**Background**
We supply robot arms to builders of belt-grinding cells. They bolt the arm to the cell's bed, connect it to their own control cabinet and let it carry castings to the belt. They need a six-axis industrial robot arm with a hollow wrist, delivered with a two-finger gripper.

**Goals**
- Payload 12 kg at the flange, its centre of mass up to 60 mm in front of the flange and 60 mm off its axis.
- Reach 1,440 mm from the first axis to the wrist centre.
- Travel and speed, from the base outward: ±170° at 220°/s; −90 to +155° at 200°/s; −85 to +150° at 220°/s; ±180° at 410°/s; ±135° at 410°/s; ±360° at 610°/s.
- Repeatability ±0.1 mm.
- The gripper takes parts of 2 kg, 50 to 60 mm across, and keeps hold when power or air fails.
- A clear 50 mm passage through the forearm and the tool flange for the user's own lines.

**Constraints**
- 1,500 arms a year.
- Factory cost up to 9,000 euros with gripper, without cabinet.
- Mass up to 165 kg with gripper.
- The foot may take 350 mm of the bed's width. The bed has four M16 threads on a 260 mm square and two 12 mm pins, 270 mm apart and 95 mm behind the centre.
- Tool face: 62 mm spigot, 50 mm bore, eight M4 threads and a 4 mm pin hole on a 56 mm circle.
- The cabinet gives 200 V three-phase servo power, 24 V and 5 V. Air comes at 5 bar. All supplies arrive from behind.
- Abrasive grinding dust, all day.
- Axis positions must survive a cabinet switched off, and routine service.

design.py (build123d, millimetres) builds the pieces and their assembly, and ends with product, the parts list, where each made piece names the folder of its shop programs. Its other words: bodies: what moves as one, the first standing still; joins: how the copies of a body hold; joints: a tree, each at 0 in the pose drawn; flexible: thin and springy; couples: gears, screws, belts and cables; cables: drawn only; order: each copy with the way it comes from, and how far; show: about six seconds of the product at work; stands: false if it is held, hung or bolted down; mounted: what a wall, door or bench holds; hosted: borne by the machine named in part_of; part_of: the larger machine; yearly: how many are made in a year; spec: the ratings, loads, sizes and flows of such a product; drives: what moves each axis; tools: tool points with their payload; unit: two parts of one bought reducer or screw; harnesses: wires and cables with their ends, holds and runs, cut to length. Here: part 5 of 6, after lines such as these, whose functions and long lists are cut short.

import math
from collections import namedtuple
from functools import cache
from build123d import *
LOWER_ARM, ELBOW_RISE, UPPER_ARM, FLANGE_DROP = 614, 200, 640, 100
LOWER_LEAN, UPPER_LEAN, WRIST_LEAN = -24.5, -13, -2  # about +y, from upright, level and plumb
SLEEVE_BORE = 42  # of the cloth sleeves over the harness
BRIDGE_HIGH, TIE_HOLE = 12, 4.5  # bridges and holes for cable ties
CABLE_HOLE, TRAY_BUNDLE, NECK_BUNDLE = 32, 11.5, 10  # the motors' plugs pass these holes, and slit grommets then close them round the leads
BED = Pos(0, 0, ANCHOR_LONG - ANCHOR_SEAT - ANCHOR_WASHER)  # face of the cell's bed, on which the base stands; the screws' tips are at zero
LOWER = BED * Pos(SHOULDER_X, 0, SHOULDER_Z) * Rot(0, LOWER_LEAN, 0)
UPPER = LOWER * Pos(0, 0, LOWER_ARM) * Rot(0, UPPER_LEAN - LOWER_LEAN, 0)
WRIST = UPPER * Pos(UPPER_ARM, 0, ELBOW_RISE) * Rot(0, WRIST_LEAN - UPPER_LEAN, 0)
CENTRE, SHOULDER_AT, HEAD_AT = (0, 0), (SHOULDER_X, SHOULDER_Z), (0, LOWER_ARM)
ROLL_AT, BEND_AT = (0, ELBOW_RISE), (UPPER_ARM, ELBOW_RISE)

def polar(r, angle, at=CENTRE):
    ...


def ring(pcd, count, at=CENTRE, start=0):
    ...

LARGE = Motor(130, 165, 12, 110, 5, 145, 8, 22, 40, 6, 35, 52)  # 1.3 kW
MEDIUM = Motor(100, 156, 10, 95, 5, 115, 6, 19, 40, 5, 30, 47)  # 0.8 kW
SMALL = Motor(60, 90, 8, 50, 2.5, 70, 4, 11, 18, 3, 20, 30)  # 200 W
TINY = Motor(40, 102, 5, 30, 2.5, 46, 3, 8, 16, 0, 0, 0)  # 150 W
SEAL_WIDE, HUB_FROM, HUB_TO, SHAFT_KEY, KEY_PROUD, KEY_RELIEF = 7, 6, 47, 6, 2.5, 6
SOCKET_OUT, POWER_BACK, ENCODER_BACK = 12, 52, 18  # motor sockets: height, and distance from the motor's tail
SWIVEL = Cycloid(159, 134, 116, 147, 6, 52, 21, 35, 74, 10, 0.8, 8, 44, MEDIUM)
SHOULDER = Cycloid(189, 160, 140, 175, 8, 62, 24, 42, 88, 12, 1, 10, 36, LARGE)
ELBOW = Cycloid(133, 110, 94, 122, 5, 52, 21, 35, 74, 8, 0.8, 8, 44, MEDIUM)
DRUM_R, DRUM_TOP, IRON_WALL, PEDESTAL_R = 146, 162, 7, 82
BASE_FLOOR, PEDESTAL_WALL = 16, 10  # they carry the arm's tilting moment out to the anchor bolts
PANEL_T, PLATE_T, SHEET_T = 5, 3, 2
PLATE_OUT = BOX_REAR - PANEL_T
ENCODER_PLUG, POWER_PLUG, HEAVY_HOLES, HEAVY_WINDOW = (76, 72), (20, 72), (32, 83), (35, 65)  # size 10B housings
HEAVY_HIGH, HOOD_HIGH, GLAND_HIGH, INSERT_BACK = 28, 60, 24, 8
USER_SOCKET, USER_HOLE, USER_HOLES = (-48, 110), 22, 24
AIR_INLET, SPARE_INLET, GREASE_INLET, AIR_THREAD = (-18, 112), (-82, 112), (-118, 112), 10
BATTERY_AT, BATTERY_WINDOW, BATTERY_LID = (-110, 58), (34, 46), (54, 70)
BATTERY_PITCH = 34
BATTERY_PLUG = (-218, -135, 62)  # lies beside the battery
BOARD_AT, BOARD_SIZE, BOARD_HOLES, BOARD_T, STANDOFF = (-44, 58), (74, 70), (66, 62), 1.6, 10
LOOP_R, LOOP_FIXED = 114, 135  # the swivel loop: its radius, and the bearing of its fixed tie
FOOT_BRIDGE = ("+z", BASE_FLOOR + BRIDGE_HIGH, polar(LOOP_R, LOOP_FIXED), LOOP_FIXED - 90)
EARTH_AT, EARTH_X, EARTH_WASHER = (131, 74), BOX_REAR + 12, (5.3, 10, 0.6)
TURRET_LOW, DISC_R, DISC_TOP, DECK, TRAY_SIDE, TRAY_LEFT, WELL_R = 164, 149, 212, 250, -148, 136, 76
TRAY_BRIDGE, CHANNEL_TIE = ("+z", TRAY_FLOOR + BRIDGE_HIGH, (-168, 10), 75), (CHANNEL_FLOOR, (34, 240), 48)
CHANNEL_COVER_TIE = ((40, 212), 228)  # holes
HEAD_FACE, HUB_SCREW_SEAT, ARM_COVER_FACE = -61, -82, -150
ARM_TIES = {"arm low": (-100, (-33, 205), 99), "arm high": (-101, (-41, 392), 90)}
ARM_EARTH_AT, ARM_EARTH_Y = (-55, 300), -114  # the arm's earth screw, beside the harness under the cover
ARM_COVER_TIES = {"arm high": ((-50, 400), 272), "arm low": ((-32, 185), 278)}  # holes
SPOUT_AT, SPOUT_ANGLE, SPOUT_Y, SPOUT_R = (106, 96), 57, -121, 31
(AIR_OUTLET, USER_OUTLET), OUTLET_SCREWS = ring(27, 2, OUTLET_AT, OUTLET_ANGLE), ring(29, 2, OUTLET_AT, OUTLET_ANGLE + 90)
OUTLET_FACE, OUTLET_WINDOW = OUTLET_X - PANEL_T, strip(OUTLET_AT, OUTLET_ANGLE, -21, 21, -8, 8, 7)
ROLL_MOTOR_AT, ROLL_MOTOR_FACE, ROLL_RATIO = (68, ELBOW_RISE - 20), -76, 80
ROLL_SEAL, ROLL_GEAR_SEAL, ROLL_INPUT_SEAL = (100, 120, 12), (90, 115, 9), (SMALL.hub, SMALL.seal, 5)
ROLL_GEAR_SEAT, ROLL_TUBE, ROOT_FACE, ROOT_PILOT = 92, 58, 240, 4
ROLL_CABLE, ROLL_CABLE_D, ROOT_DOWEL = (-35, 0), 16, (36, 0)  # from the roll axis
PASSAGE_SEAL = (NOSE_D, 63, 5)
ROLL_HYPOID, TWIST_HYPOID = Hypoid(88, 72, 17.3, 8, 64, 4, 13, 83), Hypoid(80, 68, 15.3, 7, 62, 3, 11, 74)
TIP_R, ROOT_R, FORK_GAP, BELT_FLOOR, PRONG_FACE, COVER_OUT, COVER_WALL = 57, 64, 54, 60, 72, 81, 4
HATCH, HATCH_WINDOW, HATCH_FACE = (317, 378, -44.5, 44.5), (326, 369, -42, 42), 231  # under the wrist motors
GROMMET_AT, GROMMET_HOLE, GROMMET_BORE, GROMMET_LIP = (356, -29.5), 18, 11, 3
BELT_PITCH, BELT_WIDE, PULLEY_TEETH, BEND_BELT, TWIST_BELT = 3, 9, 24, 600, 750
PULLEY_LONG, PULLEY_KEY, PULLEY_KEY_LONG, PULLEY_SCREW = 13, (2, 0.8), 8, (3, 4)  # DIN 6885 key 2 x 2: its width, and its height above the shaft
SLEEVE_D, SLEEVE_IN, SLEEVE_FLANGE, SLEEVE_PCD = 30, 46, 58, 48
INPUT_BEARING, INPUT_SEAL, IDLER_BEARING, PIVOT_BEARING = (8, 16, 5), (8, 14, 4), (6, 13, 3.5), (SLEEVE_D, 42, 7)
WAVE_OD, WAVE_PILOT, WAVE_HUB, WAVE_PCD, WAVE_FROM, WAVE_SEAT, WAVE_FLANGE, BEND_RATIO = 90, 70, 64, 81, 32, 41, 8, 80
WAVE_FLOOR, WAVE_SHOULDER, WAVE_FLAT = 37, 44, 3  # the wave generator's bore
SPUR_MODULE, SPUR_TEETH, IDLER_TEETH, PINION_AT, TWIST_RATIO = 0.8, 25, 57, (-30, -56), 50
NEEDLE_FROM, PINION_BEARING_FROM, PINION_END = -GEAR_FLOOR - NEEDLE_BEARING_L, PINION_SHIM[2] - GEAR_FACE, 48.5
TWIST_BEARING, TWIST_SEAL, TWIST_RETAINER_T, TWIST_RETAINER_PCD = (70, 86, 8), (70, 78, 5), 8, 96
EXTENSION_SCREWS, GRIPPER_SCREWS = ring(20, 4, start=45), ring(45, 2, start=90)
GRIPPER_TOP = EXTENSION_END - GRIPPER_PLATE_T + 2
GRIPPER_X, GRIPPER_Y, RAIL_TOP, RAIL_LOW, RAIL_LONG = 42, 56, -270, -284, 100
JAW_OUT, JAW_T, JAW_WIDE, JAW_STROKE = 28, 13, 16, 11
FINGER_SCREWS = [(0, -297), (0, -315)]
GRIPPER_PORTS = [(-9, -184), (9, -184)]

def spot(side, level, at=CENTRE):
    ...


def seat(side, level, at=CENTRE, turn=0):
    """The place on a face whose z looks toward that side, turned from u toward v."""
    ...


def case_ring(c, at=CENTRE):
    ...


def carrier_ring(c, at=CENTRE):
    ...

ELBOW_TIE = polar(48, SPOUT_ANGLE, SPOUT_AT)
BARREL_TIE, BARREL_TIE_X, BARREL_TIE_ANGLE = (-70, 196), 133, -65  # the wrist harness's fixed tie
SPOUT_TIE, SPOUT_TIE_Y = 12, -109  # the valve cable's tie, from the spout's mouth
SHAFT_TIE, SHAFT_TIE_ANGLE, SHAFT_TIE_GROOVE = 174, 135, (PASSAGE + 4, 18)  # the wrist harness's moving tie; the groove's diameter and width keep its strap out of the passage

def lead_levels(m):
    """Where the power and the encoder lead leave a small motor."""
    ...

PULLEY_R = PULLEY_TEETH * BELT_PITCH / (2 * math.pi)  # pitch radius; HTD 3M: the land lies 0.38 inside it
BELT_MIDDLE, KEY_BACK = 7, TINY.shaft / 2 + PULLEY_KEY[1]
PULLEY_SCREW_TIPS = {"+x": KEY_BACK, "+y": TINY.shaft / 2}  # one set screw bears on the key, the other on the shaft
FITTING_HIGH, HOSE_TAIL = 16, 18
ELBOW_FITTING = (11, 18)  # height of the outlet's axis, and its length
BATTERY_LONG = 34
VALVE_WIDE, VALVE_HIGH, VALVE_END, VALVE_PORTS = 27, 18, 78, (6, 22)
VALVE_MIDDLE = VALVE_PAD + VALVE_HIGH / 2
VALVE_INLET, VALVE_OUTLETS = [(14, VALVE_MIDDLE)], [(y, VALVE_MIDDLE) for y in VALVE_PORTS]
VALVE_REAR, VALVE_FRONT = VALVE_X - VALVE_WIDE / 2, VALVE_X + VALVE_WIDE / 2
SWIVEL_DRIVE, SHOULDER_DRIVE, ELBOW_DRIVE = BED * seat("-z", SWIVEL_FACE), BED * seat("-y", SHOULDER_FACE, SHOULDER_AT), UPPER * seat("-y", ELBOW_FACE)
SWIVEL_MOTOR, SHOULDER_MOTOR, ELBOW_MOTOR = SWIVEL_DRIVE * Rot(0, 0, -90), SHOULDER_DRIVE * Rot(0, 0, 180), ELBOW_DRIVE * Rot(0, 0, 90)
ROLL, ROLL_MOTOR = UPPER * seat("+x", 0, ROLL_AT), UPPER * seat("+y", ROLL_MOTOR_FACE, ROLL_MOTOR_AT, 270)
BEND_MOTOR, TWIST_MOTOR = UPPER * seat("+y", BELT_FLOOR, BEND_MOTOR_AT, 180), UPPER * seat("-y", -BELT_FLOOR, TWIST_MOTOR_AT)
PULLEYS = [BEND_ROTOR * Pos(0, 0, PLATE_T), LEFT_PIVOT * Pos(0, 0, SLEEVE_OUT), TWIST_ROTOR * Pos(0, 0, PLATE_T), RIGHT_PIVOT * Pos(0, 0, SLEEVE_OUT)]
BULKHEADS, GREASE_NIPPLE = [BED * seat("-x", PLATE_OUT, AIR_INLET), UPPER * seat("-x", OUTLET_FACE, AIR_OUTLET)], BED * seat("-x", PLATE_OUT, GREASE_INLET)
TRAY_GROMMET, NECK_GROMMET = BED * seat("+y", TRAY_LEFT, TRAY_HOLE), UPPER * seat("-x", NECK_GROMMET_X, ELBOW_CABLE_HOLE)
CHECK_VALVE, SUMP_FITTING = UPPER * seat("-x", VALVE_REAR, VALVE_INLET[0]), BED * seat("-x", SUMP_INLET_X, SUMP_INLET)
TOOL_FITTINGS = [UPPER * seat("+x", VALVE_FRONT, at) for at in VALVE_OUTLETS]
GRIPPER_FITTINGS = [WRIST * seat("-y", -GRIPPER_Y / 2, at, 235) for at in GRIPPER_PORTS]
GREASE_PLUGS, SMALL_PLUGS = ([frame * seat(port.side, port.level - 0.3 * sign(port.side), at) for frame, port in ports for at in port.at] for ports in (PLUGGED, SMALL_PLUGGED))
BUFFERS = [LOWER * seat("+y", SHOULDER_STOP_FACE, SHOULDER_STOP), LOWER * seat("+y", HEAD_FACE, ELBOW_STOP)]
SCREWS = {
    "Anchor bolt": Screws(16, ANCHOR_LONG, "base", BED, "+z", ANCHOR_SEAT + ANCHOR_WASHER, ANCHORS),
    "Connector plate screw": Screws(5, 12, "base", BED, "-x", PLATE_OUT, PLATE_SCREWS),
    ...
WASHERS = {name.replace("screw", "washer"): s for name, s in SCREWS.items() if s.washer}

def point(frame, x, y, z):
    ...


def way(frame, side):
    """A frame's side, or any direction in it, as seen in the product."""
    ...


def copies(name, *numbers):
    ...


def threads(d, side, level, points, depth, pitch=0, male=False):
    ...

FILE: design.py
def made(material, finish, *names):
    return {name: {"folder": name.lower().replace(" ", "_"), "material": material, "finish": finish} for name in names}


def bought(name, material, finish, grams, tapped=None):
    return {"bought": name, "material": material, "finish": finish, "grams": grams, **({"threads": tapped} if tapped else {})}


def servo(axis, m, rating, grams):
    name = f"AC servomotor 200 V {rating}, to {6000 if m.square < 100 else 4500} rpm, {m.square} mm flange, 24 V holding brake, absolute encoder"
    tip = threads(m.tip_screw, "+z", m.shaft_long, [CENTRE], 3.2 * m.tip_screw) if m.tip_screw else None
    return {f"{axis} motor": bought(name, "aluminium", "black paint", 0.78 * grams), f"{axis} rotor": bought(name, "steel", "bright steel", 0.22 * grams, tip)}


def seal(d, od, width, grams, dust_lip=False):
    return bought(f"rotary shaft seal {d} x {od} x {width}, type {'AS with dust lip' if dust_lip else 'A'}, fkm", "rubber FKM", "black rubber", grams)


def cycloid(axis, c, torque, tilt, grams):
    name = f"cycloidal reducer with spur stage and main bearings, {c.od} mm, 120 to 1, {torque} N m; tilting moment {tilt} N m, twice that for a moment"
    tapped = threads(c.screw, "+z", c.wall + c.flange_to, case_ring(c), c.flange_to - c.flange_from) if c is SHOULDER else None
    return {f"{axis} reducer case": bought(name, "alloy steel", BLUE if tapped else "grey steel", 0.42 * grams, tapped),
            f"{axis} reducer carrier": bought(name, "alloy steel", "bright steel", 0.52 * grams, threads(c.hub_screw, "-z", c.wall, carrier_ring(c), 2 * c.hub_screw)),
            f"{axis} crank gear": bought(name, "alloy steel", "blackened steel", 0.02 * grams),
            f"{axis} O-ring": {"bought": f"ORING {c.body - 4}x2"}, f"{axis} input seal": seal(c.motor.hub, c.motor.seal, SEAL_WIDE, 16)}


def bearing(piece, name, grams=0):
    return {f"{piece} {which} ring": bought(name, "bearing steel", "ground steel", share * grams) if grams else {"bought": name} for which, share in (("inner", 0.4), ("outer", 0.6))}


def rings(piece, n=1):
    return [f"{piece} inner ring-{n}", f"{piece} outer ring-{n}"]


def hinge(name, on, moves, frame, side="+z", span=None):
    return {"name": name, "type": "hinge", "on": on, "moves": moves, "at": point(frame, 0, 0, 0), "axis": way(frame, side), **({"range": span} if span else {})}


def put(what, frame=None, side="+z", travel=60):
    return {"put": [what] if isinstance(what, str) else what, **({"from": way(frame, side), "travel": travel} if frame else {})}


def drive_in(name):
    s = SCREWS[name]
    return put(copies(name), s.frame, s.side, s.length + 25)


def drive_on_washers(name):
    s = SCREWS[name]
    return [put(copies(name.replace("screw", "washer")), s.frame, s.side, s.length + 25), drive_in(name)]


def group(name, steps, frame, side, travel):
    return [{"group": name, "steps": steps}, put("@" + name, frame, side, travel)]


def reducer_steps(axis, n, drive, side):
    unit = [f"{axis} reducer case-1", f"{axis} reducer carrier-1", *copies(f"{axis} crank gear", 1, 2, 3)]
    return group(f"{axis.lower()} reducer", [put(unit), put(f"{axis} O-ring-1", drive, "+z", 30), put(f"Carrier O-ring-{n}", drive, "-z", 15)], drive, side, 120)


def motor_steps(axis, drive, gear):
    fitted = [put([f"{axis} motor-1", f"{axis} rotor-1"]), put(gear, drive, "+z", 50), drive_in(f"{axis} gear screw")]
    carrier = drive_on_washers(f"{axis} carrier screw") if f"{axis} carrier washer" in WASHERS else [drive_in(f"{axis} carrier screw")]
    return [*carrier, put(f"{axis} input seal-1", drive, "-z", 30), *group(f"{axis.lower()} motor", fitted, drive, "-z", 130), drive_in(f"{axis} motor screw")]


def stop_steps(*numbers):
    return [put(f"{piece}-{n}", BUFFERS[n - 1], "+z", 50) for n in numbers for piece in ("Stop pin", "Stop buffer")]


def plug_steps(*numbers):
    return [put(f"Grease plug-{n}", GREASE_PLUGS[n - 1], "+z", 20) for n in numbers]


def small_plug_steps(*numbers):
    return [put(f"Small grease plug-{n}", SMALL_PLUGS[n - 1], "+z", 20) for n in numbers]


def pulley_steps(n):
    return [put(f"Pulley-{n}", PULLEYS[n - 1], "+z", 20), *(put(f"Pulley set screw-{k}", PULLEYS[n - 1], side, 20) for k, side in enumerate(PULLEY_SCREW_TIPS, 2 * n - 1))]


def wrist_motor_steps(axis, n, frame):
    fitted = [put([f"{axis} motor-1", f"{axis} rotor-1"]), put(f"Wrist motor plate-{n}", frame, "+z", 20), drive_in(f"{axis} motor screw"), *pulley_steps(2 * n - 1)]
    return [*group(f"{axis.lower()} motor", fitted, frame, "+z", 130), drive_in(f"{axis} plate screw")]


def pivot_steps(axis, n, frame, shaft):
    fitted = [put(f"Pivot sleeve-{n}"), put(f"Wrist input seal-{n}", frame, "-z", 15), put(rings("Input bearing", 2 * n - 1), frame, "-z", 15), put(rings("Input bearing", 2 * n), frame, "+z", 15),
              put(shaft, frame, "-z", 40), put(f"Snap ring-{n}", frame, "+z", 20), put(f"Pulley key-{n}", frame, "+x", 10), *pulley_steps(2 * n)]
    return [*group(f"{axis.lower()} pivot", fitted, frame, "+z", 50), drive_in(f"{axis} sleeve screw"), {"put": [f"{axis} belt-1"], "in_place": "wound"}]  # the endless belt is looped over its pulleys, then tensioned at the motor plate


BLUE = "#1453ad paint"
MAIN_AXES = [("Swivel", SWIVEL, SWIVEL_DRIVE, "turret", "Input gear-1", "carrier", 1), ("Shoulder", SHOULDER, SHOULDER_DRIVE, "turret", "Shoulder input gear-1", "case", -1),
             ("Elbow", ELBOW, ELBOW_DRIVE, "elbow housing", "Input gear-2", "carrier", -1)]
ELBOW_NOW, BEND_NOW = LOWER_LEAN - UPPER_LEAN, 90 + WRIST_LEAN - UPPER_LEAN
ROLL_SET, TWIST_SET = (f"hypoid reducer set, lapped wheel {h.od} mm and pinion, {ratio} to 1" for h, ratio in ((ROLL_HYPOID, ROLL_RATIO), (TWIST_HYPOID, TWIST_RATIO)))
WAVE_UNIT = f"strain wave reducer, flat unit 20 with crossed roller bearing, {BEND_RATIO} to 1, 24 N m"
GRIPPER = "pneumatic parallel gripper, double-acting cylinder bore 32, stroke 22, with closing spring, 160 N a jaw at 5 bar"
PAINTED_SCREWS = ("Deck screw", "Channel cover screw", "Arm cover screw", "Elbow cover screw", "Left cover screw", "Right cover screw", "Shoulder case screw", "Cable guide screw",
                  "Box blanking screw", "Arm blanking screw", "Shoulder case washer")
SCREW_WORDS = {"Anchor bolt": {"finish": "blackened steel", "hosted": True},
               **{name: {"finish": BLUE} for name in PAINTED_SCREWS}}


# ================================================================ wiring
# Rails, all from the cabinet, which also holds the six drives, the brake relays, the contactors and the stop circuit:
#   200 V three-phase from each axis's drive through the power socket: S 5.5 A, L 10.7 A, U 5.5 A, R, B and T 1.6 A each, three times that at the peak
#   earth to each motor by its own wire, and from the power socket's earth contact to the earth screw in the base;
#     from its second earth terminal 1.5 mm2 to the earth screw of the lower arm, which carries no motor
#   24 V 2.4 A from the brake relays through the power socket, one switched pair to each brake, beside its motor's phases and earth
#   5 V 0.6 A by six pairs of 0.5 mm2 through the encoder socket to the encoder board (0.04 V lost in 5 m), and from its J2 to J7 by one screened cable to each encoder,
#     which answers on its own pair; each screen (FG) has a pole of its own from the encoder's case to the cabinet, and the board joins them to the frame
#   3.6 V from the battery through the board to the encoders' turn counters
#   24 V 0.1 A from a cabinet output along the outside of the arm to either coil of the gripper's valve, which stays put when the power fails;
#     air at 5 bar from the base through the arm and a check valve to that valve
MOTOR_LINES = {"S": (1.5, 5.5), "L": (2.5, 10.7), "U": (1.5, 5.5), "R": (0.34, 1.6), "B": (0.25, 1.6), "T": (0.25, 1.6)}  # mm2 of phases and earth, amps
WRIST_AXES, HEAVY_POLES = "BT", 12
POWER_CORES = [("U", "red"), ("V", "white"), ("W", "blue"), ("PE", "green-yellow"), ("BRAKE", "orange"), ("BRAKE_0V", "black")]
ENCODER_CORES = [("+5V", "red", 0.1), ("GND", "black", 0.1), ("BAT", "orange", 0.001), ("GND", "brown", 0.001), ("{}_DP", "blue", 0.02), ("{}_DN", "white", 0.02), ("FG", "grey", 0)]
LINK_NETS = [(net.format(axis), colour, amps) for axis in MOTOR_LINES for net, colour, amps in ENCODER_CORES[:2] + ENCODER_CORES[4:]]
USER_COLOURS = ["white", "brown", "green", "yellow", "grey", "pink", "blue", "red"]
BUNDLE_R, WRIST_BUNDLE_R, CORD_D, SLEEVE_R, SLEEVE = 11, 4.5, 6, SLEEVE_BORE / 2 + 1, f"dark grey sleeve {SLEEVE_BORE}"


Line = namedtuple("Line", "axis pin net mm2 colour amps")
# Every motor and brake wire, in the order of the power socket's poles: the three main motors' phases and earths take the heavy ones
POWER_LINES = sorted((Line(axis, pin, f"{axis}_{net}", mm2 if pin < 5 else min(mm2, 0.34), colour, amps if pin < 4 else 0.4 * (pin > 4))
                      for axis, (mm2, amps) in MOTOR_LINES.items() for pin, (net, colour) in enumerate(POWER_CORES, 1)), key=lambda line: -line.mm2)


def power_wire(line, start, finish):
    return [line.net, start, finish, f"{line.mm2} mm2 PTFE 600 V {line.colour}", line.amps]


def motor_pin(line):
    return f"{line.axis} power.{line.pin}"


def wrist_pin(line):
    return f"wrist power.{len(POWER_CORES) * WRIST_AXES.index(line.axis) + line.pin}"


def encoder_cable(axis, start, finish):
    """Its seventh wire is the screen's drain."""
    first, last = (len(ENCODER_CORES) * WRIST_AXES.index(axis) if name == "wrist encoders" else 0 for name in (start, finish))
    return {"kind": "7x0.14 screened robot cable, twisted pairs", "d": 4.2, "from": start, "to": finish,
            "cores": [[net.format(axis), str(first + pin), str(last + pin), colour, amps] for pin, (net, colour, amps) in enumerate(ENCODER_CORES, 1)]}


def end(on, by, frame, at, out, **sides):
    return {**({"on": on} if on else {}), "by": by, "at": point(frame, *at), "out": way(frame, out), **{word: way(frame, side) for word, side in sides.items()}}


def hold(frame, at, along, **words):
    return {**words, "at": point(frame, *at), "along": way(frame, along)}


def tied(copy, frame, side, level, at, angle, r=BUNDLE_R):
    return hold(frame * seat(side, level, at, angle), (0, 0, r), "+x", tie=copy)


def led(frame, *points):
    return [point(frame, *p) for p in points]


def run(cover, *via):
    return {"via": list(via), "cover": cover}


def slope(angle):
    return spot("y", 0, polar(1, angle))


def insert(n, at, count, amps=10, rise=0):
    """The terminals on the back of a heavy socket, six to a row."""
    frame = BED * seat("+x", PLATE_OUT + INSERT_BACK, at) * Pos(0, rise)
    return {**end(f"Heavy socket-{n}", "spring", frame, (0, 0, 0), "+z", row="+x"), "amps": amps, "pins": {str(k + 1): point(frame, 5 * (k % 6 - 2.5), 7 * (k // 6 - (count - 1) // 6 / 2), 0) for k in range(count)}}


def large_motor_ends(axis, copy, frame, m, **sides):
    return {f"{axis} power": end(copy, "M23 6" if m is LARGE else "M17 6", frame, (m.square / 2 + SOCKET_OUT, 0, POWER_BACK - m.long), "+x", **sides),
            f"{axis} encoder": end(copy, "M12 8", frame, (m.square / 2, 0, ENCODER_BACK - m.long), "+x", **sides)}


def small_motor_ends(axis, copy, frame, m, plugs, outs, **sides):
    mouths = {"+x": (4.5, 0, 0), "-y": (0, -6, 0), "+z": (0, 0, 7), "-z": (0, 0, -7)}
    return {f"{axis} {use}": {**end(copy, plug, frame * Pos(m.square / 2 + 4.5, 0, z), mouths[out], out, row="+z" if out == "-y" else "+y", **sides), "keyed": "axis letter and length of lead"}
            for use, plug, out, z in zip(("power", "encoder"), plugs, outs, lead_levels(m))}


def inline(by, frame, at, out, row, body, mate=None):
    return {**end(None, by, frame, at, out, row=row), "body": body, **({"mates": mate} if mate else {})}


def wrist_plugs(out, other, **words):
    """The two plug pairs under the elbow cover at which the wrist harness parts from the arm's."""
    return {name: {**inline(by, UPPER * seat("+y", y, at, angle), (0, 0, 0), out, "+y", "elbow housing", f"{other}.{name}"), **words}
            for name, by, y, at, angle in (("wrist power", "Micro-Fit 2x6", -126, (148, 200), 90), ("wrist encoders", "Micro-Fit 2x7", -131, (178, 187), 50))}


def battery_pigtail(name, ref, x, long, mate=None):
    """Long enough for its plug to come out through the battery hatch."""
    by = "JST SM 2" if mate else "open"
    return {"name": name, "after": "Board screw-1",
            "ends": {"board": {"board": "Encoder board-1", "ref": ref, "keyed": "not needed: either battery socket serves"}, "plug": inline(by, BED, (x, *BATTERY_PLUG[1:]), "-z", "+x", "base", mate)},
            "runs": [run("twisted", "board", long, *led(BED, (x + 20, -66, 24), (x + 28, -100, 17), (x + 10, -130, 22)), "plug")],
            "wires": [[f"CELL{1 if mate else 2}", "board.1", "plug.1", "AWG26 red", 0.01], ["GND", "board.2", "plug.2", "AWG26 black", 0.01]]}


def hose_end(copy, frame, inner=False):
    return end(copy, "fitting", frame, (0, 0, -HOSE_TAIL if inner else FITTING_HIGH), "-z" if inner else "+z")


def hose(d, start, finish):
    return {"kind": f"clear PU hose {d}x{5 if d == 8 else 4}", "d": d, "from": start, "to": finish}


def round_swivel(*stations):
    return led(BED, *((*polar(LOOP_R, angle), z) for angle, z in stations))


def round_roll(*stations):
    return led(UPPER, *((x, *polar(r, angle, ROLL_AT)) for x, r, angle in stations))


LOOP_LOW, LOOP_HIGH = BASE_FLOOR + BRIDGE_HIGH + BUNDLE_R, TURRET_LOW - BUNDLE_R
# The swivel loop is formed in the open drum, and the turret is lowered over the harness's upper part, which is laid along the arm once that stands
ARM_HARNESS = {
    "name": "Arm", "after": "Swivel case screw-1",
    "ends": {"heavy": insert(1, POWER_PLUG, HEAVY_POLES, 20, -17), "light": insert(1, POWER_PLUG, len(POWER_LINES) - HEAVY_POLES, rise=12),
             **{f"{axis} board": {"board": "Encoder board-1", "ref": f"J{n}", "keyed": "axis letter on plug and board"} for n, axis in enumerate(MOTOR_LINES, 2)},
             "user in": {**end("User socket-1", "solder", BED, (PLATE_OUT + 10, *USER_SOCKET), "+x", row="+y"),
                         "pins": {str(n): point(BED, PLATE_OUT + 10, *at) for n, at in enumerate(ring(12, 8, USER_SOCKET), 1)}},
             "user out": {**end("User outlet-1", "solder", UPPER, (OUTLET_FACE + 6, *USER_OUTLET), "+x", row="+z"), "fitted_in_place": True,
                          "pins": {str(n): point(UPPER, OUTLET_FACE + 6, *at) for n, at in enumerate(ring(5.5, 8, USER_OUTLET), 1)}},
             "earth": end("Heavy socket-1", "ferrule", BED, (PLATE_OUT + INSERT_BACK, POWER_PLUG[0] - 8, POWER_PLUG[1] - 30), "+x"),
             "arm earth": end("Arm earth screw-1", "ring M5", LOWER, spot("y", ARM_EARTH_Y - EARTH_WASHER[2], ARM_EARTH_AT), "-z", row="-y"),
             "air in": hose_end("Bulkhead fitting-1", BULKHEADS[0], True), "air out": hose_end("Bulkhead fitting-2", BULKHEADS[1], True),
             **large_motor_ends("S", "Swivel motor-1", SWIVEL_MOTOR, MEDIUM), **large_motor_ends("L", "Shoulder motor-1", SHOULDER_MOTOR, LARGE, row="+z", exit="+y"),
             **large_motor_ends("U", "Elbow motor-1", ELBOW_MOTOR, MEDIUM), **small_motor_ends("R", "Roll motor-1", ROLL_MOTOR, SMALL, ("M12 power 6", "M8 8"), ("+x", "+x"), exit="+z"),
             **wrist_plugs("-x", "Wrist")},
    "holds": {"encoders": hold(BED, (-166, -44, 48), (4, -0.3, -1)), "services": hold(BED, (-180, -26, 92), (2, 0, -3)), "box": hold(BED, (-124, -60, 38), (4, -0.5, -0.5)),
              "foot": tied("Base-1", BED, *FOOT_BRIDGE), "disc": hold(BED, (-LOOP_R, 0, LOOP_HIGH), "-y", tie="Turret-1", after="@turret"), "rise": hold(BED, (-104, -62, 174), (1, -4, 2)),
              "tray": tied("Turret-1", BED, *TRAY_BRIDGE, r=6), "channel": tied("Turret-1", BED, "-y", *CHANNEL_TIE, r=SLEEVE_R), "side": hold(BED, (-70, 186, 234), (3, 0, 1)),
              **{name: tied("Lower arm-1", LOWER, "-y", *tie, r=SLEEVE_R) for name, tie in ARM_TIES.items()},
              "spout": hold(UPPER, spot("y", SPOUT_Y, polar(16, SPOUT_ANGLE, ELBOW_TIE)), slope(SPOUT_ANGLE), tie="Tie post-1"),
              **{name: hold(frame, (0, 0, -IRON_WALL / 2), "+z", by=copy, after=copy) for name, frame, copy in (("wall", TRAY_GROMMET, "Tray grommet-1"), ("neck", NECK_GROMMET, "Neck grommet-1"))}},
    "runs": [
        *([f"{axis} board", long, "encoders"] for axis, long in zip(MOTOR_LINES, (66, 61, 66, 63, 56, 63))),
        ["encoders", 48, "box"], ["heavy", 150, "box"], ["light", 160, "box"], ["earth", 150, "box"], ["user in", 68, "services"], ["air in", 56, "services"], ["services", 92, "box"],
        run("ties", "box", 172, *led(BED, (-101, -42, 36), (-104, 0, 35), (-102, 45, 36)), "foot"),  # the slack that lets the connector plate come out 100 mm
        ["foot", 720, *round_swivel((105, LOOP_LOW), (64, LOOP_LOW), (23, LOOP_LOW), (-2, 52), (-10, 92), (-2, 130), (23, 148), (62, 148), (106, 148), (150, 150)), "disc"],  # unwrapped, so that each wire bends by itself
        run("ties", "disc", 68, "rise"),
        run("sleeve", "rise", 225, *led(BED, (-110, -98, 205), (-145, -100, 222), (-176, -50, 204)), "tray", 145, *led(BED, (-140, 66, 204), (-116, 105, 217)), "wall", 85, *led(BED, (-103, 168, 222)), "side"),
        run("sleeve", "side", 155, *led(BED, (-15, 178, 272)), "S power"), ["side", 195, *led(BED, (-18, 176, 285), (-2, 135, 332)), "S encoder"],
        run("sleeve", "side", 280, *led(BED, (5, 176, 272), (48, 152, 345)), "L power"), ["side", 270, *led(BED, (15, 194, 272), (72, 184, 350)), "L encoder"],
        run("ties", "rise", 196, *led(BED, (-76, -112, 200), (-25, -122, 200)), "channel"),
        run(SLEEVE, "channel", 505, *led(BED, (80, -122, 282), (136, -128, 315), (174, -130, 360), (188, -130, 415), (166, -126, 470), (125, -112, 518), (90, -114, 560)), "arm low"),
        run("ties", "arm low", 190, "arm high"), ["arm low", 90, "arm earth"],
        run(SLEEVE, "arm high", 453, *led(LOWER, (-32, -134, 472), (-15, -146, 540), (20, -146, 596), (70, -138, 642), (120, -122, 686)), "spout"),
        ["spout", 208, *led(UPPER, (170, -112, 192), (186, -90, 220), (170, -64, 232), (135, -55, 239)), "air out"],
        ["spout", 180, *led(UPPER, (168, -116, 195), (168, -98, 224), (135, -80, 230)), "user out"],
        run("sleeve", "spout", 240, *led(UPPER, (166, -110, 176), (186, -80, 160), (176, -42, 126), (138, -16, 113)), "neck"),
        run("sleeve", "neck", 105, *led(UPPER, (64, -30, 116)), "R power"), ["neck", 175, *led(UPPER, (54, -36, 118), (50, -85, 128)), "R encoder"],
        run("sleeve", "neck", 200, *led(UPPER, (56, 14, 118), (44, 65, 142), (15, 100, 148)), "U power"), ["neck", 230, *led(UPPER, (56, 14, 112), (48, 80, 122), (20, 132, 128)), "U encoder"],
        ["spout", 50, "wrist power"], ["spout", 46, "wrist encoders"]],
    "wires": [power_wire(line, f"heavy.{pole}" if pole <= HEAVY_POLES else f"light.{pole - HEAVY_POLES}", wrist_pin(line) if line.axis in WRIST_AXES else motor_pin(line))
              for pole, line in enumerate(POWER_LINES, 1)] + [["PE", "earth.1", "arm earth.1", "1.5 mm2 PTFE 600 V green-yellow"]],
    "cables": [*(encoder_cable(axis, f"{axis} board", "wrist encoders" if axis in WRIST_AXES else f"{axis} encoder") for axis in MOTOR_LINES),
               {"kind": "8x0.14 robot cable", "d": 4.2, "from": "user in", "to": "user out", "cores": [[f"USER{pin}", str(pin), str(pin), colour, 0.5] for pin, colour in enumerate(USER_COLOURS, 1)]},
               hose(6, "air in", "air out")]}
ALONG_THE_ARM = ["tray", "channel", "side", *ARM_TIES, "arm earth", "spout", "wrist power", "wrist encoders", *(f"{axis} {use}" for axis in "SLUR" for use in ("power", "encoder"))]
for station in ALONG_THE_ARM:
    (ARM_HARNESS["ends"] | ARM_HARNESS["holds"])[station]["after"] = "Tie post screw-1"
# Wound and tied on the roll shaft at the bench, and put in with it; the motor plugs pass the hole in the arm's root one by one
WRIST_MOTOR_ENDS = {**small_motor_ends("B", "Bend motor-1", BEND_MOTOR, TINY, ("Micro-Fit 2x3", "DF11 8"), ("-z", "-y")),
                    **small_motor_ends("T", "Twist motor-1", TWIST_MOTOR, TINY, ("Micro-Fit 2x3", "DF11 8"), ("-y", "+z"))}
WRIST_HARNESS = {
    "name": "Wrist", "after": "@roll shaft",
    "ends": {**wrist_plugs("+x", "Arm", after="Tie post screw-1"), **{name: {**plug, "after": "Twist plate screw-1"} for name, plug in WRIST_MOTOR_ENDS.items()}},
    "holds": {"barrel": tied("Elbow housing-1", UPPER, "+x", BARREL_TIE_X, BARREL_TIE, BARREL_TIE_ANGLE, r=WRIST_BUNDLE_R),
              "shaft": hold(ROLL * Rot(0, 0, SHAFT_TIE_ANGLE), (ROLL_TUBE / 2 + WRIST_BUNDLE_R, 0, SHAFT_TIE), "+y", tie="Roll shaft-1"),
              "grommet": hold(UPPER, (*GROMMET_AT, HATCH_FACE - SHEET_T / 2), "+z", by="Grommet-1", after="@motor hatch")},
    "runs": [["wrist power", 90, *led(UPPER, (148, -112, 226), (142, -86, 224)), "barrel"], ["wrist encoders", 135, *led(UPPER, (190, -120, 216), (168, -100, 232), (144, -84, 224)), "barrel"],
             run("sleeve", "barrel", 875, *round_roll(*((138 + 1.6 * k, 52 if k == 1 else 45, 180 + 45 * k) for k in range(1, 22))), "shaft"),
             run("sleeve", "shaft", 220, *led(UPPER, *((x, ROLL_CABLE[0], ELBOW_RISE) for x in (202, 258, 325))), "grommet"),
             ["grommet", 36, "T power"], ["grommet", 80, *led(UPPER, (344, -10, 259)), "T encoder"], ["grommet", 70, *led(UPPER, (357, -8, 256)), "B power"], ["grommet", 26, "B encoder"]],
    "wires": [power_wire(line, wrist_pin(line), motor_pin(line)) for line in POWER_LINES if line.axis in WRIST_AXES],
    "cables": [encoder_cable(axis, "wrist encoders", f"{axis} encoder") for axis in WRIST_AXES]}


def cabinet_cable(name, n, at, away, long, kind, d, amps, cores):
    gland = (PLATE_OUT - HEAVY_HIGH - HOOD_HIGH - GLAND_HIGH, *at)
    return {"name": name, "ends": {"plug": {**end(f"Heavy socket-{n}", f"heavy-duty {len(POWER_LINES) + 1}", BED, gland, "-x"), "drawn": f"Heavy plug-{n}", "amps": amps}, "cabinet": end(None, "open", BED, (*away, d / 2), "-y")},
            "runs": [["plug", long, *led(BED, (away[0] + 25, at[0] + 35, 45)), "cabinet"]], "cables": [{"kind": kind, "d": d, "from": "plug", "to": "cabinet", "cores": cores}]}


def tool_hose(n):
    y, x = 8 * n - 12, GRIPPER_PORTS[n - 1][0]
    through = led(UPPER, (40, VALVE_PORTS[n - 1], 118), (12, y + 8, 150), (-6, y + 3, 178), (25, y, 198), (150, y, 192), (262, y, 192), (400, y, 195), (470, y, 178))
    elbow = end(f"Gripper fitting-{n}", "fitting", GRIPPER_FITTINGS[n - 1], (ELBOW_FITTING[1], 0, ELBOW_FITTING[0]), "+x")
    return {"name": f"Tool hose {n}", "ends": {"valve": hose_end(f"Tool fitting-{n}", TOOL_FITTINGS[n - 1]), "gripper": elbow},
            "runs": [["valve", 1240 - 20 * n, *through, *led(WRIST, (-132, y, -117), (-130, y - 10, -190), (-100, y - 26, -240), (x - 50, -39, -240)), "gripper"]], "cables": [hose(6, "valve", "gripper")]}


# Below the turret the valve cable trails loose, and lies in a loop on the bed that the swivel draws on.
TRAILING = BED * seat("-y", TRAY_SIDE - SHEET_T - CORD_D / 2, *CHANNEL_COVER_TIE) * Pos(60, 0, 0)
TRAIL = [((-70, -176, 75), (-1, -1, -6)), ((-20, -228, 4), (4, -3, -0.5)), ((90, -240, 3), (3, 1, 0)), ((215, -140, 3), (1, 2, 0)), ((170, -88, 27), (-4, -1, 0)),
         ((90, -130, 26), (-4, -3, 0)), ((0, -162, 14), (-1, 0, 0)), ((-130, -172, 3), (-3, -1, 0)), ((-275, -312, 3), (-2, -3, 0))]
HARNESSES = [
    ARM_HARNESS, WRIST_HARNESS,
    {"name": "Encoder link", "after": "Board screw-1", "ends": {"socket": insert(2, ENCODER_PLUG, len(LINK_NETS)), "board": {"board": "Encoder board-1", "ref": "J1"}},
     "runs": [run("twisted", "socket", 195, *led(BED, (-196, 62, 98), (-190, 10, 112), (-196, -32, 94)), "board")],
     "wires": [[net, f"socket.{pin}", f"board.{pin}", f"AWG26 {colour}", amps] for pin, (net, colour, amps) in enumerate(LINK_NETS, 1)]},
    {"name": "Earth lead", "after": "@connector plate",
     "ends": {"socket": end("Heavy socket-1", "ferrule", BED, (PLATE_OUT + INSERT_BACK, POWER_PLUG[0] + 8, POWER_PLUG[1] - 30), "+x"), "base": end("Earth screw-1", "ring M5", BED, (EARTH_X - EARTH_WASHER[2], *EARTH_AT), "-z", row="-x")},
     "runs": [["socket", 220, *led(BED, (-196, 40, 26), (-180, 76, 22), (-196, 116, 24), (-222, 131, 36)), "base"]], "wires": [["PE", "socket.1", "base.1", "2.5 mm2 green-yellow"]]},
    {"name": "Grease hose", "after": "@connector plate", "ends": {"nipple": hose_end("Grease nipple-1", GREASE_NIPPLE, True), "sump": hose_end("Hose fitting-1", SUMP_FITTING)},
     "runs": [["nipple", 250, *led(BED, (-196, -120, 98), (-186, -116, 62), (-184, -86, 52), (-168, -76, 84), (-140, -48, 96)), "sump"]],
     "cables": [{"kind": "PA hose 8x5", "d": 8, "from": "nipple", "to": "sump"}]},
    {"name": "Battery lead", "after": "@battery",
     "ends": {"battery": end("Battery-1", "lead", BED, (PLATE_OUT + BATTERY_LONG, *BATTERY_AT), "+x", row="+y"), "plug": inline("JST SM 2", BED, BATTERY_PLUG, "+z", "+x", "base", "Battery pigtail.plug")},
     "runs": [run("twisted", "battery", 75, *led(BED, (-203, -118, 70), (-208, -133, 92)), "plug")],
     "wires": [["CELL1", "battery.1", "plug.1", "AWG26 red", 0.01], ["GND", "battery.2", "plug.2", "AWG26 black", 0.01]]},
    battery_pigtail("Battery pigtail", "J8", BATTERY_PLUG[0], 150, "Battery lead.plug"), battery_pigtail("Spare pigtail", "J9", BATTERY_PLUG[0] + 11, 165),  # the new battery goes on before the old comes off
    cabinet_cable("Power cable", 1, POWER_PLUG, (-470, 260), 330, "37x0.5 screened hybrid cable", 18, 20,
                  [*([line.net, str(pole), str(pole), f"{line.colour} {max(line.mm2, 0.5)} mm2", line.amps] for pole, line in enumerate(POWER_LINES, 1)),
                   ["PE", "37", "37", "green-yellow 2.5 mm2", 0]]),
    cabinet_cable("Encoder cable", 2, ENCODER_PLUG, (-440, 260), 260, "30x0.25 screened cable, twisted pairs", 13, 10,
                  [[net, str(pin), str(pin), colour + " 0.5 mm2" * (amps >= 0.1), amps] for pin, (net, colour, amps) in enumerate(LINK_NETS, 1)]),
    {"name": "Air supply", "ends": {"inlet": hose_end("Bulkhead fitting-1", BULKHEADS[0]), "mains": end(None, "open", BED, (-400, -260, 4), "+y")},
     "runs": [["inlet", 380, *led(BED, (-325, -22, 102), (-362, -45, 58), (-385, -105, 10)), "mains"]], "cables": [hose(8, "inlet", "mains")]},
    {"name": "Valve hose", "ends": {"outlet": hose_end("Bulkhead fitting-2", BULKHEADS[1]), "valve": hose_end("Check valve-1", CHECK_VALVE)},
     "runs": [["outlet", 360, *led(UPPER, (-9, -50, 236), (-70, -35, 203), (-115, -10, 152), (-112, 8, 106)), "valve"]], "cables": [hose(8, "outlet", "valve")]},
    tool_hose(1), tool_hose(2),
    {"name": "Valve cable",
     "ends": {"valve": end("Valve-1", "lead", UPPER, (VALVE_REAR + 2, VALVE_END - 14, VALVE_MIDDLE), "-x", row="+y"), "cabinet": {**end(None, "open", TRAILING, (0, 0, 0), "-x"), "body": "turret"}},
     "holds": {"spout": hold(UPPER, spot("y", SPOUT_TIE_Y, polar(SPOUT_R + CORD_D / 2, SPOUT_ANGLE + 90, polar(SPOUT_TIE, SPOUT_ANGLE, SPOUT_AT))), "-y", tie="Elbow cover-1"),
               **{name: tied("Lower arm cover-1", LOWER, "-y", ARM_COVER_FACE - SHEET_T, *tie, r=CORD_D / 2) for name, tie in ARM_COVER_TIES.items()},
               "turret": tied("Channel cover-1", BED, "-y", TRAY_SIDE - SHEET_T, *CHANNEL_COVER_TIE, r=CORD_D / 2)},
     "runs": [["valve", 430, *led(UPPER, (-85, 50, 96), (-112, 20, 122), (-88, -8, 161), (-35, -28, 168), (35, -40, 138), (74, -62, 124)), "spout"],
              ["spout", 415, *led(LOWER, (85, -165, 700), (20, -178, 640), (-45, -172, 560), (-56, -160, 480)), "arm high"], ["arm high", 217, "arm low"],
              ["arm low", 510, *led(BED, (165, -152, 490), (208, -152, 435), (192, -156, 358), (112, -155, 280)), "turret"],
              ["turret", 60, "cabinet"]],
     "cables": [{"kind": "3x0.5 robot cable", "d": CORD_D, "from": "valve", "to": "cabinet", "cores": [["GRIP", "1", "1", "brown", 0.1], ["RELEASE", "2", "2", "black", 0.1], ["GRIP_0V", "3", "3", "blue", 0.1]]}]}]

product = {
    "name": "Six-axis industrial robot, 12 kg, 1440 mm, with gripper",
    "yearly": 1500,
    "pieces": {
        **made("cast iron", BLUE, "Base", "Turret"),
        **made("aluminium A356", BLUE, "Lower arm", "Elbow housing", "Elbow cover", "Upper arm", "Left belt cover", "Right belt cover", "Wrist body", "Gear cover", "Cable guide"),  # the foundry delivers them in temper T6
        **made("steel DC01", BLUE, "Deck cover", "Channel cover", "Lower arm cover", "Motor hatch"),
        **made("steel DC01", "ground steel", "Roll gear spacer", "Twist gear spacer"),
        **made("mild steel S235", "grey steel", "Connector plate"), **made("steel DC01", "grey steel", "Battery lid"),
        **made("steel DC01", "zinc steel", "Wrist motor plate", "Tie post", "Clamp disc"),
        **made("mild steel S235", "#d9ac1c paint", "Shipping bracket"),
        **made("case-hardening steel 16MnCr5", "blackened steel", "Input gear", "Shoulder input gear", "Twist gear shaft", "Idler gear", "Pinion gear", "Roll collar"),
        **made("steel C45", "blackened steel", "Roll shaft", "Pivot sleeve"), **made("alloy steel 42CrMo4", "blackened steel", "Bend shaft", "Stop pin", "Swivel stop pin"),
        **made("alloy steel 42CrMo4", "nickel", "Tool flange"),
        **made("aluminium 6061-T6", BLUE, "Roll retainer", "Twist retainer"),
        **made("aluminium 6061-T6", "aluminium", "Swivel motor plate", "Seal carrier", "Extension", "Gripper plate", "Finger"),
        **made("acetal (POM)", "black plastic", "Guide tube", "Deck cap"),
        **made("PET", "white plastic", "Floor liner"), **made("aluminium 5052-H32", "aluminium", "Rating plate"), **made("mild steel S235", BLUE, "Outlet plate"),
        **made("FR4", "green", "Encoder board"),
        **servo("Swivel", MEDIUM, "0.8 kW 3.2 N m", 5400), **servo("Shoulder", LARGE, "1.3 kW 8.3 N m", 8600), **servo("Elbow", MEDIUM, "0.8 kW 3.2 N m", 5400),
        **servo("Roll", SMALL, "200 W 0.64 N m", 1400), **servo("Bend", TINY, "150 W 0.48 N m", 750), **servo("Twist", TINY, "150 W 0.48 N m", 750),
        **cycloid("Swivel", SWIVEL, 412, 1660, 6300), **cycloid("Shoulder", SHOULDER, 784, 2150, 9300), **cycloid("Elbow", ELBOW, 245, 784, 3800),
        "Roll ring gear": bought(ROLL_SET, "alloy steel", "blackened steel", 520), "Roll pinion": bought(ROLL_SET, "alloy steel", "blackened steel", 70),

        "Twist ring gear": bought(TWIST_SET, "alloy steel", "blackened steel", 230), "Twist pinion": bought(TWIST_SET, "alloy steel", "blackened steel", 13, threads(3, "+z", PINION_END, [CENTRE], 8)),
        "Circular spline": bought(WAVE_UNIT, "alloy steel", "grey steel", 300), "Wave generator": bought(WAVE_UNIT, "alloy steel", "bright steel", 70, threads(3, "+z", WAVE_FLOOR, [CENTRE], WAVE_FLOOR - WAVE_FROM)),
        "Flexspline": bought(WAVE_UNIT, "alloy steel", "bright steel", 180, threads(4, "+z", FORK_GAP, ring(SLEEVE_PCD, 8), 9)),
        **bearing("Roll bearing", "crossed roller bearing 90 x 130 x 16, split outer ring with grease groove, sealed both sides", 750), **bearing("Tail bearing", "sealed ball bearing 6818-2RS, 90 x 115 x 13", 280),
        **bearing("Twist bearing", "slim crossed roller bearing 70 x 86 x 8", 110), **bearing("Pivot bearing", "sealed ball bearing 6806-2RS, 30 x 42 x 7", 26),
        **bearing("Input bearing", "BEARING 688"), **bearing("Idler bearing", "open flanged ball bearing F686, 6 x 13 x 3.5, clearance 13 to 20 um", 2.2),
        "Idler pin": bought("hardened and ground pin 6 g6 x 18", "bearing steel", "ground steel", 4), "Idler spacer": bought("precision shim ring 6 x 8 x 0.5", "steel", "bright steel", 0.1),
        **bearing("Roll pinion bearing", "double-row angular contact ball bearing 3204, 20 x 47 x 20.6, C 20 kN, C0 12 kN", 160),
        **bearing("Twist pinion bearing", "ball bearing 16001, 12 x 28 x 7, C 5.1 kN, C0 2.4 kN", 19),
        **{f"Needle bearing {piece}": bought("drawn cup needle bearing HK0808, 8 x 12 x 8", "bearing steel", "bright steel", grams) for piece, grams in (("cup", 1.5), ("needles", 1.2))},
        "Roll pinion shim": bought("shim ring DIN 988 37 x 47 x 0.3, chosen at assembly", "steel", "bright steel", 1.6),
        "Twist pinion shim": bought("precision shim ring 22 x 28 x 0.2, chosen at assembly", "steel", "bright steel", 0.5),
        "Circlip": {**bought("shaft circlip DIN 471 20 x 1.2, groove 19 x 1.3, graded to leave no end play", "spring steel", "blackened steel", 1.3), "flexible": True},
        "Carrier O-ring": {"bought": "ORING 50x2"}, "Seal carrier O-ring": {"bought": "ORING 44x1.5"},
        "Roll input seal": seal(*ROLL_INPUT_SEAL, 5), "Roll gear seal": seal(*ROLL_GEAR_SEAL, 60), "Wrist input seal": seal(*INPUT_SEAL, 1),
        "Roll seal": seal(*ROLL_SEAL, 70, dust_lip=True), "Twist seal": seal(*TWIST_SEAL, 9, dust_lip=True), "Passage seal": seal(*PASSAGE_SEAL, 7, dust_lip=True),
        "Pulley": bought("steel timing pulley HTD 3M, 24 teeth, 9 mm belt, bore 8 H7 with keyway and two set screws, without hub", "steel", "blackened steel", 31,
                         [t for side, tip in PULLEY_SCREW_TIPS.items() for t in threads(PULLEY_SCREW[0], side, PULLEY_R - 1, [(0, BELT_MIDDLE)], PULLEY_R - 1 - tip)]),
        "Pulley key": bought("parallel key DIN 6885 A 2 x 2 x 8", "steel", "bright steel", 0.25),
        "Snap ring": {**bought("shaft snap ring SW 8 without lugs, 1.3 x 1, groove 7.6 x 1.1", "spring steel", "blackened steel", 0.3), "flexible": True},
        "Pulley set screw": {"bought": "ISO4026 M3x4"},
        **{f"{axis} belt": bought(f"timing belt round-tooth 3 mm, 9 wide, endless, {n} long, {n // BELT_PITCH} teeth", "rubber", "black rubber", n / 45) for axis, n in (("Bend", BEND_BELT), ("Twist", TWIST_BELT))},
        "Dowel": {"bought": "ISO2338 6x16"}, "Tool dowel": {"bought": "ISO2338 4x10"}, "Locating pin": {"bought": "ISO2338 12x40", "hosted": True},
        "Carrier dowel": bought("hardened diamond locating pin, head 10 g6, shank 12 p6, 24 long", "bearing steel", "ground steel", 15),
        "Anchor washer": {"bought": "ISO7089 M16"}, "Deck cap nut": {"bought": "ISO4032 M4"}, "Small grease plug": {"bought": "ISO4026 M6x5"},
        "Earth washer": bought("toothed lock washer DIN 6798 A 5.3", "spring steel", "zinc steel", 0.3),
        "Felt ring": bought("oiled wool felt sealing strip 4 x 6, 875 long, ends scarfed", "felt", "dark grey felt", 8),
        "Drum liner": bought("self-adhesive polyester slide strip 130 x 1, 585 long", "PET", "white plastic", 105),
        "Pedestal liner": bought("self-adhesive polyester slide strip 90 x 1, 357 long", "PET", "white plastic", 44),
        "Stop buffer": bought("polyurethane rubber spring sleeve 90 Shore A for a 20 mm pin, 8 mm wall", "rubber", "black rubber", 16),
        "Swivel buffer": bought("polyurethane rubber spring sleeve 90 Shore A for a 22 mm pin, 6 mm wall", "rubber", "black rubber", 12), "Stop set screw": {"bought": "ISO4026 M8x16"},
        "Grease plug": bought("screw plug DIN906 M10x1", "steel", "zinc steel", 4, threads(10, "+z", 0, [CENTRE], 8, 1, True)),
        "Cover plug": bought("blind rubber grommet for a 12 mm hole, 2 mm panel", "rubber", BLUE, 1.5),
        "Grommet": bought("slit rubber grommet for an 18 mm hole, bore 11, 2 mm panel", "rubber", "black rubber", 2),
        **{f"{place} grommet": bought(f"slit rubber grommet for a {CABLE_HOLE} mm hole, bore {bundle}, {IRON_WALL} mm wall", "rubber", "black rubber", 13) for place, bundle in (("Tray", TRAY_BUNDLE), ("Neck", NECK_BUNDLE))},
        "Inlet cap": bought("blanking cap M10x1", "PA6", "black plastic", 3, threads(AIR_THREAD, "+z", 0, [CENTRE], 6, 1, True)),
        "Heavy socket": bought("heavy-duty connector 10B, bulkhead housing with earth contact and coded 250 V modules: power 4 x 40 A, 8 x 20 A and 24 x 10 A, or signal 30 x 10 A", "aluminium", "#9a9d9c paint", 190),
        "Heavy plug": bought("heavy-duty hood 10B with the mating 250 V modules, earth contact and M25 EMC gland for 11 to 18 mm", "aluminium", "#9a9d9c paint", 290),
        "Locking lever": bought("locking clip for a 10B heavy-duty housing", "stainless steel", "bright steel", 28),
        "User socket": bought("square-flange circular socket, size 16, 8-pole, with dust cap", "aluminium", "#5b6042 paint", 40),
        "User outlet": bought("M12 panel socket, 8-pole, M10x1 thread, with dust cap", "brass", "black plastic", 14, threads(AIR_THREAD, "+z", 0, [CENTRE], 6, 1, True)),
        "Battery": bought("lithium battery pack 3.6 V 2.4 Ah, two half-AA cells in a holder, with lead", "ABS", "black plastic", 36, threads(3, "-z", 0, ring(BATTERY_PITCH, 2, start=90), 6)),
        "Standoff": bought(f"hexagon standoff M3 x {STANDOFF}, male and female", "brass", "brass", 2.2, threads(3, "+z", 0, [CENTRE], 5, male=True) + threads(3, "+z", STANDOFF, [CENTRE], 7)),
        "Bulkhead fitting": bought("bulkhead fitting M10x1, push-in for 8 mm hose, barbed tail for 6 x 4", "brass", "nickel", 16, threads(AIR_THREAD, "+z", 0, [CENTRE], 6, 1, True)),
        "Grease nipple": bought("bulkhead grease nipple M10x1, DIN 71412 head, barbed tail", "steel", "zinc steel", 14, threads(AIR_THREAD, "+z", 0, [CENTRE], 6, 1, True)),
        "Hose fitting": bought("push-in fitting M10x1 for 8 mm hose", "brass", "nickel", 14, threads(AIR_THREAD, "+z", 0, [CENTRE], 6, 1, True)),
        "Check valve": bought("push-in non-return valve M10x1 for 8 mm hose, flow toward the thread", "brass", "nickel", 16, threads(AIR_THREAD, "+z", 0, [CENTRE], 6, 1, True)),
        "Tool fitting": bought("push-in fitting M5 for 6 mm hose", "brass", "nickel", 7, threads(5, "+z", 0, [CENTRE], 3, male=True)),
        "Gripper fitting": bought("swivelling push-in elbow M5 for 6 mm hose", "brass", "nickel", 7, threads(5, "+z", 0, [CENTRE], 3, male=True)),
        "Valve": bought("5/2 double-solenoid valve, bistable, 18 mm, 24 V 2.5 W", "aluminium", "aluminium", 120, threads(AIR_THREAD, "-x", VALVE_REAR, VALVE_INLET, 8, 1) + threads(5, "+x", VALVE_FRONT, VALVE_OUTLETS, 5)),
        "Gripper body": bought(GRIPPER, "aluminium", "aluminium", 620, threads(5, "+z", GRIPPER_TOP, GRIPPER_SCREWS, 10) + threads(5, "-y", -GRIPPER_Y / 2, GRIPPER_PORTS, 5)),
        "Gripper jaw": bought(GRIPPER, "steel", "bright steel", 70, threads(6, "+y", JAW_OUT, FINGER_SCREWS, JAW_T)),
        **{name: {"bought": f"{s.standard} M{s.d}x{s.length}", **SCREW_WORDS.get(name, {})} for name, s in SCREWS.items()},
        **{name: {"bought": f"ISO7089 M{s.d}", **SCREW_WORDS.get(name, {})} for name, s in WASHERS.items()},
        "Swivel carrier washer": bought("hardened washer ISO 7092, 10.5 x 18 x 1.6, 300 HV", "steel", "zinc steel", 2.1)},
    "bodies": {body: listed + [copy for name, s in (SCREWS | WASHERS).items() if s.body == body for copy in copies(name)] for body, listed in {
        "base": ["Base-1"],
        "turret": ["Turret-1", "Swivel reducer carrier-1", "Swivel motor plate-1", "Swivel input seal-1", "Swivel motor-1", "Deck cover-1", "Deck cap-1", "Cable guide-1", "Channel cover-1",
                   "Shipping bracket-1", "Shoulder reducer carrier-1", "Shoulder input seal-1", "Shoulder motor-1", *copies("Grease plug", 1, 6, 11), *copies("Carrier O-ring", 1, 2), "Swivel stop pin-1", "Swivel buffer-1",
                   *copies("Deck cap nut", 1, 2), "Cover plug-1", "Stop set screw-1", *copies("Carrier dowel", 1, 2), "Tray grommet-1"],
        "lower arm": ["Lower arm-1", "Lower arm cover-1", "Shoulder reducer case-1", "Shoulder O-ring-1", "Elbow reducer case-1", "Elbow O-ring-1", "Earth washer-2",
                      *copies("Stop pin", 1, 2), *copies("Stop buffer", 1, 2), *copies("Grease plug", 2, 3, 4, 5)],
        "elbow housing": ["Elbow housing-1", "Elbow cover-1", "Elbow reducer carrier-1", "Elbow input seal-1", "Elbow motor-1", "Tie post-1", "User outlet-1", "Valve-1", "Bulkhead fitting-2", "Check valve-1",
                          *copies("Tool fitting", 1, 2), "Roll motor-1", "Roll input seal-1", "Guide tube-1", "Tail bearing outer ring-1", "Roll bearing outer ring-1", "Roll retainer-1", "Roll seal-1",
                          "Seal carrier-1", "Roll pinion bearing outer ring-1", "Carrier O-ring-3", "Passage seal-1", *copies("Grease plug", 7, 8, 12), "Small grease plug-1", "Roll pinion shim-1",
                          "Roll gear seal-1", "Seal carrier O-ring-1", "Outlet plate-1", "Neck grommet-1"],
        "upper arm": ["Upper arm-1", "Roll shaft-1", "Roll ring gear-1", "Tail bearing inner ring-1", "Roll bearing inner ring-1", "Roll collar-1", "Dowel-1", "Left belt cover-1", "Right belt cover-1",
                      "Bend motor-1", "Twist motor-1", *copies("Wrist motor plate", 1, 2), "Bend belt-1", "Twist belt-1", *copies("Pivot sleeve", 1, 2), *copies("Input bearing outer ring", 1, 2, 3, 4),
                      "Flexspline-1", "Pivot bearing inner ring-1", "Roll gear spacer-1", "Motor hatch-1", "Grommet-1", *copies("Wrist input seal", 1, 2)],
        "wrist": ["Wrist body-1", "Gear cover-1", "Circular spline-1", "Pivot bearing outer ring-1", "Dowel-2", "Idler pin-1", *copies("Idler spacer", 1, 2), *copies("Idler bearing inner ring", 1, 2),
                  "Needle bearing cup-1", "Twist pinion bearing outer ring-1", *copies("Twist pinion shim", 1, 2), *copies("Small grease plug", 2, 3, 4),
                  "Twist bearing outer ring-1", "Twist retainer-1", "Twist seal-1", "Passage seal-2", *copies("Grease plug", 9, 10)],
        "flange": ["Tool flange-1", "Twist ring gear-1", "Twist bearing inner ring-1", "Extension-1", "Gripper plate-1", "Gripper body-1", *copies("Gripper fitting", 1, 2),
                   "Twist gear spacer-1", *copies("Tool dowel", 1, 2, 3, 4)],
        "left jaw": ["Gripper jaw-1", "Finger-1"], "right jaw": ["Gripper jaw-2", "Finger-2"],
        **{f"{axis.lower()} rotor": [f"{axis} rotor-1", gear] for axis, _, _, _, gear, _, _ in MAIN_AXES},
        **{f"{axis.lower()} crank {n}": [f"{axis} crank gear-{n}"] for axis, *_ in MAIN_AXES for n in (1, 2, 3)},
        "roll rotor": ["Roll rotor-1", "Roll pinion-1", "Roll pinion bearing inner ring-1", "Circlip-1"],
        "bend rotor": ["Bend rotor-1", "Pulley-1", *copies("Pulley set screw", 1, 2)],
        "bend input": ["Bend shaft-1", "Wave generator-1", "Pulley-2", *copies("Pulley set screw", 3, 4), "Pulley key-1", "Snap ring-1", *copies("Input bearing inner ring", 1, 2)],
        "twist rotor": ["Twist rotor-1", "Pulley-3", *copies("Pulley set screw", 5, 6)],
        "twist input": ["Twist gear shaft-1", "Pulley-4", *copies("Pulley set screw", 7, 8), "Pulley key-2", "Snap ring-2", *copies("Input bearing inner ring", 3, 4)],
        "twist idler": ["Idler gear-1", *copies("Idler bearing outer ring", 1, 2)],
        "twist pinion": ["Twist pinion-1", "Pinion gear-1", "Needle bearing needles-1", "Twist pinion bearing inner ring-1", "Clamp disc-1"]}.items()},
    "joins": [*([a, b, "press"] for a, b in [
        ("Swivel input seal-1", "Swivel motor plate-1"), ("Shoulder input seal-1", "Turret-1"), ("Elbow input seal-1", "Elbow housing-1"), ("Roll input seal-1", "Seal carrier-1"),
        ("Roll seal-1", "Roll retainer-1"), ("Twist seal-1", "Twist retainer-1"), ("Roll gear seal-1", "Elbow housing-1"), ("Passage seal-1", "Elbow housing-1"), ("Passage seal-2", "Wrist body-1"),
        ("Tail bearing inner ring-1", "Roll shaft-1"), ("Dowel-1", "Roll shaft-1"), ("Dowel-2", "Wrist body-1"), ("Idler pin-1", "Wrist body-1"),
        ("Pivot bearing outer ring-1", "Gear cover-1"), ("Pivot bearing inner ring-1", "Pivot sleeve-2"),
        ("Idler bearing outer ring-1", "Idler gear-1"), ("Idler bearing outer ring-2", "Idler gear-1"), ("Needle bearing cup-1", "Wrist body-1"), ("Twist pinion bearing inner ring-1", "Pinion gear-1"),
        ("Roll pinion bearing inner ring-1", "Roll pinion-1"), ("Swivel buffer-1", "Swivel stop pin-1"), *((f"Stop buffer-{n}", f"Stop pin-{n}") for n in (1, 2)), *((f"Carrier dowel-{n}", "Turret-1") for n in (1, 2)),
        *((f"Tool dowel-{n}", "Extension-1" if n < 3 else "Gripper body-1") for n in (1, 2, 3, 4)), *((f"Locating pin-{n}", "Base-1") for n in (1, 2)),
        *((f"Wrist input seal-{n}", f"Pivot sleeve-{n}") for n in (1, 2)), *((f"Input bearing outer ring-{n}", f"Pivot sleeve-{(n + 1) // 2}") for n in (1, 2, 3, 4))]),
        *([f"Locking lever-{n}", f"Heavy plug-{(n + 1) // 2}", "clamp"] for n in (1, 2, 3, 4)), ["Cover plug-1", "Channel cover-1", "snap"], ["Grommet-1", "Motor hatch-1", "snap"],
        ["Tray grommet-1", "Turret-1", "snap"], ["Neck grommet-1", "Elbow housing-1", "snap"], *([f"Stop pin-{n}", "Lower arm-1", "glue"] for n in (1, 2)),
        *([f"{piece}-1", "Base-1", "glue"] for piece in ("Felt ring", "Drum liner", "Pedestal liner", "Floor liner", "Rating plate"))],
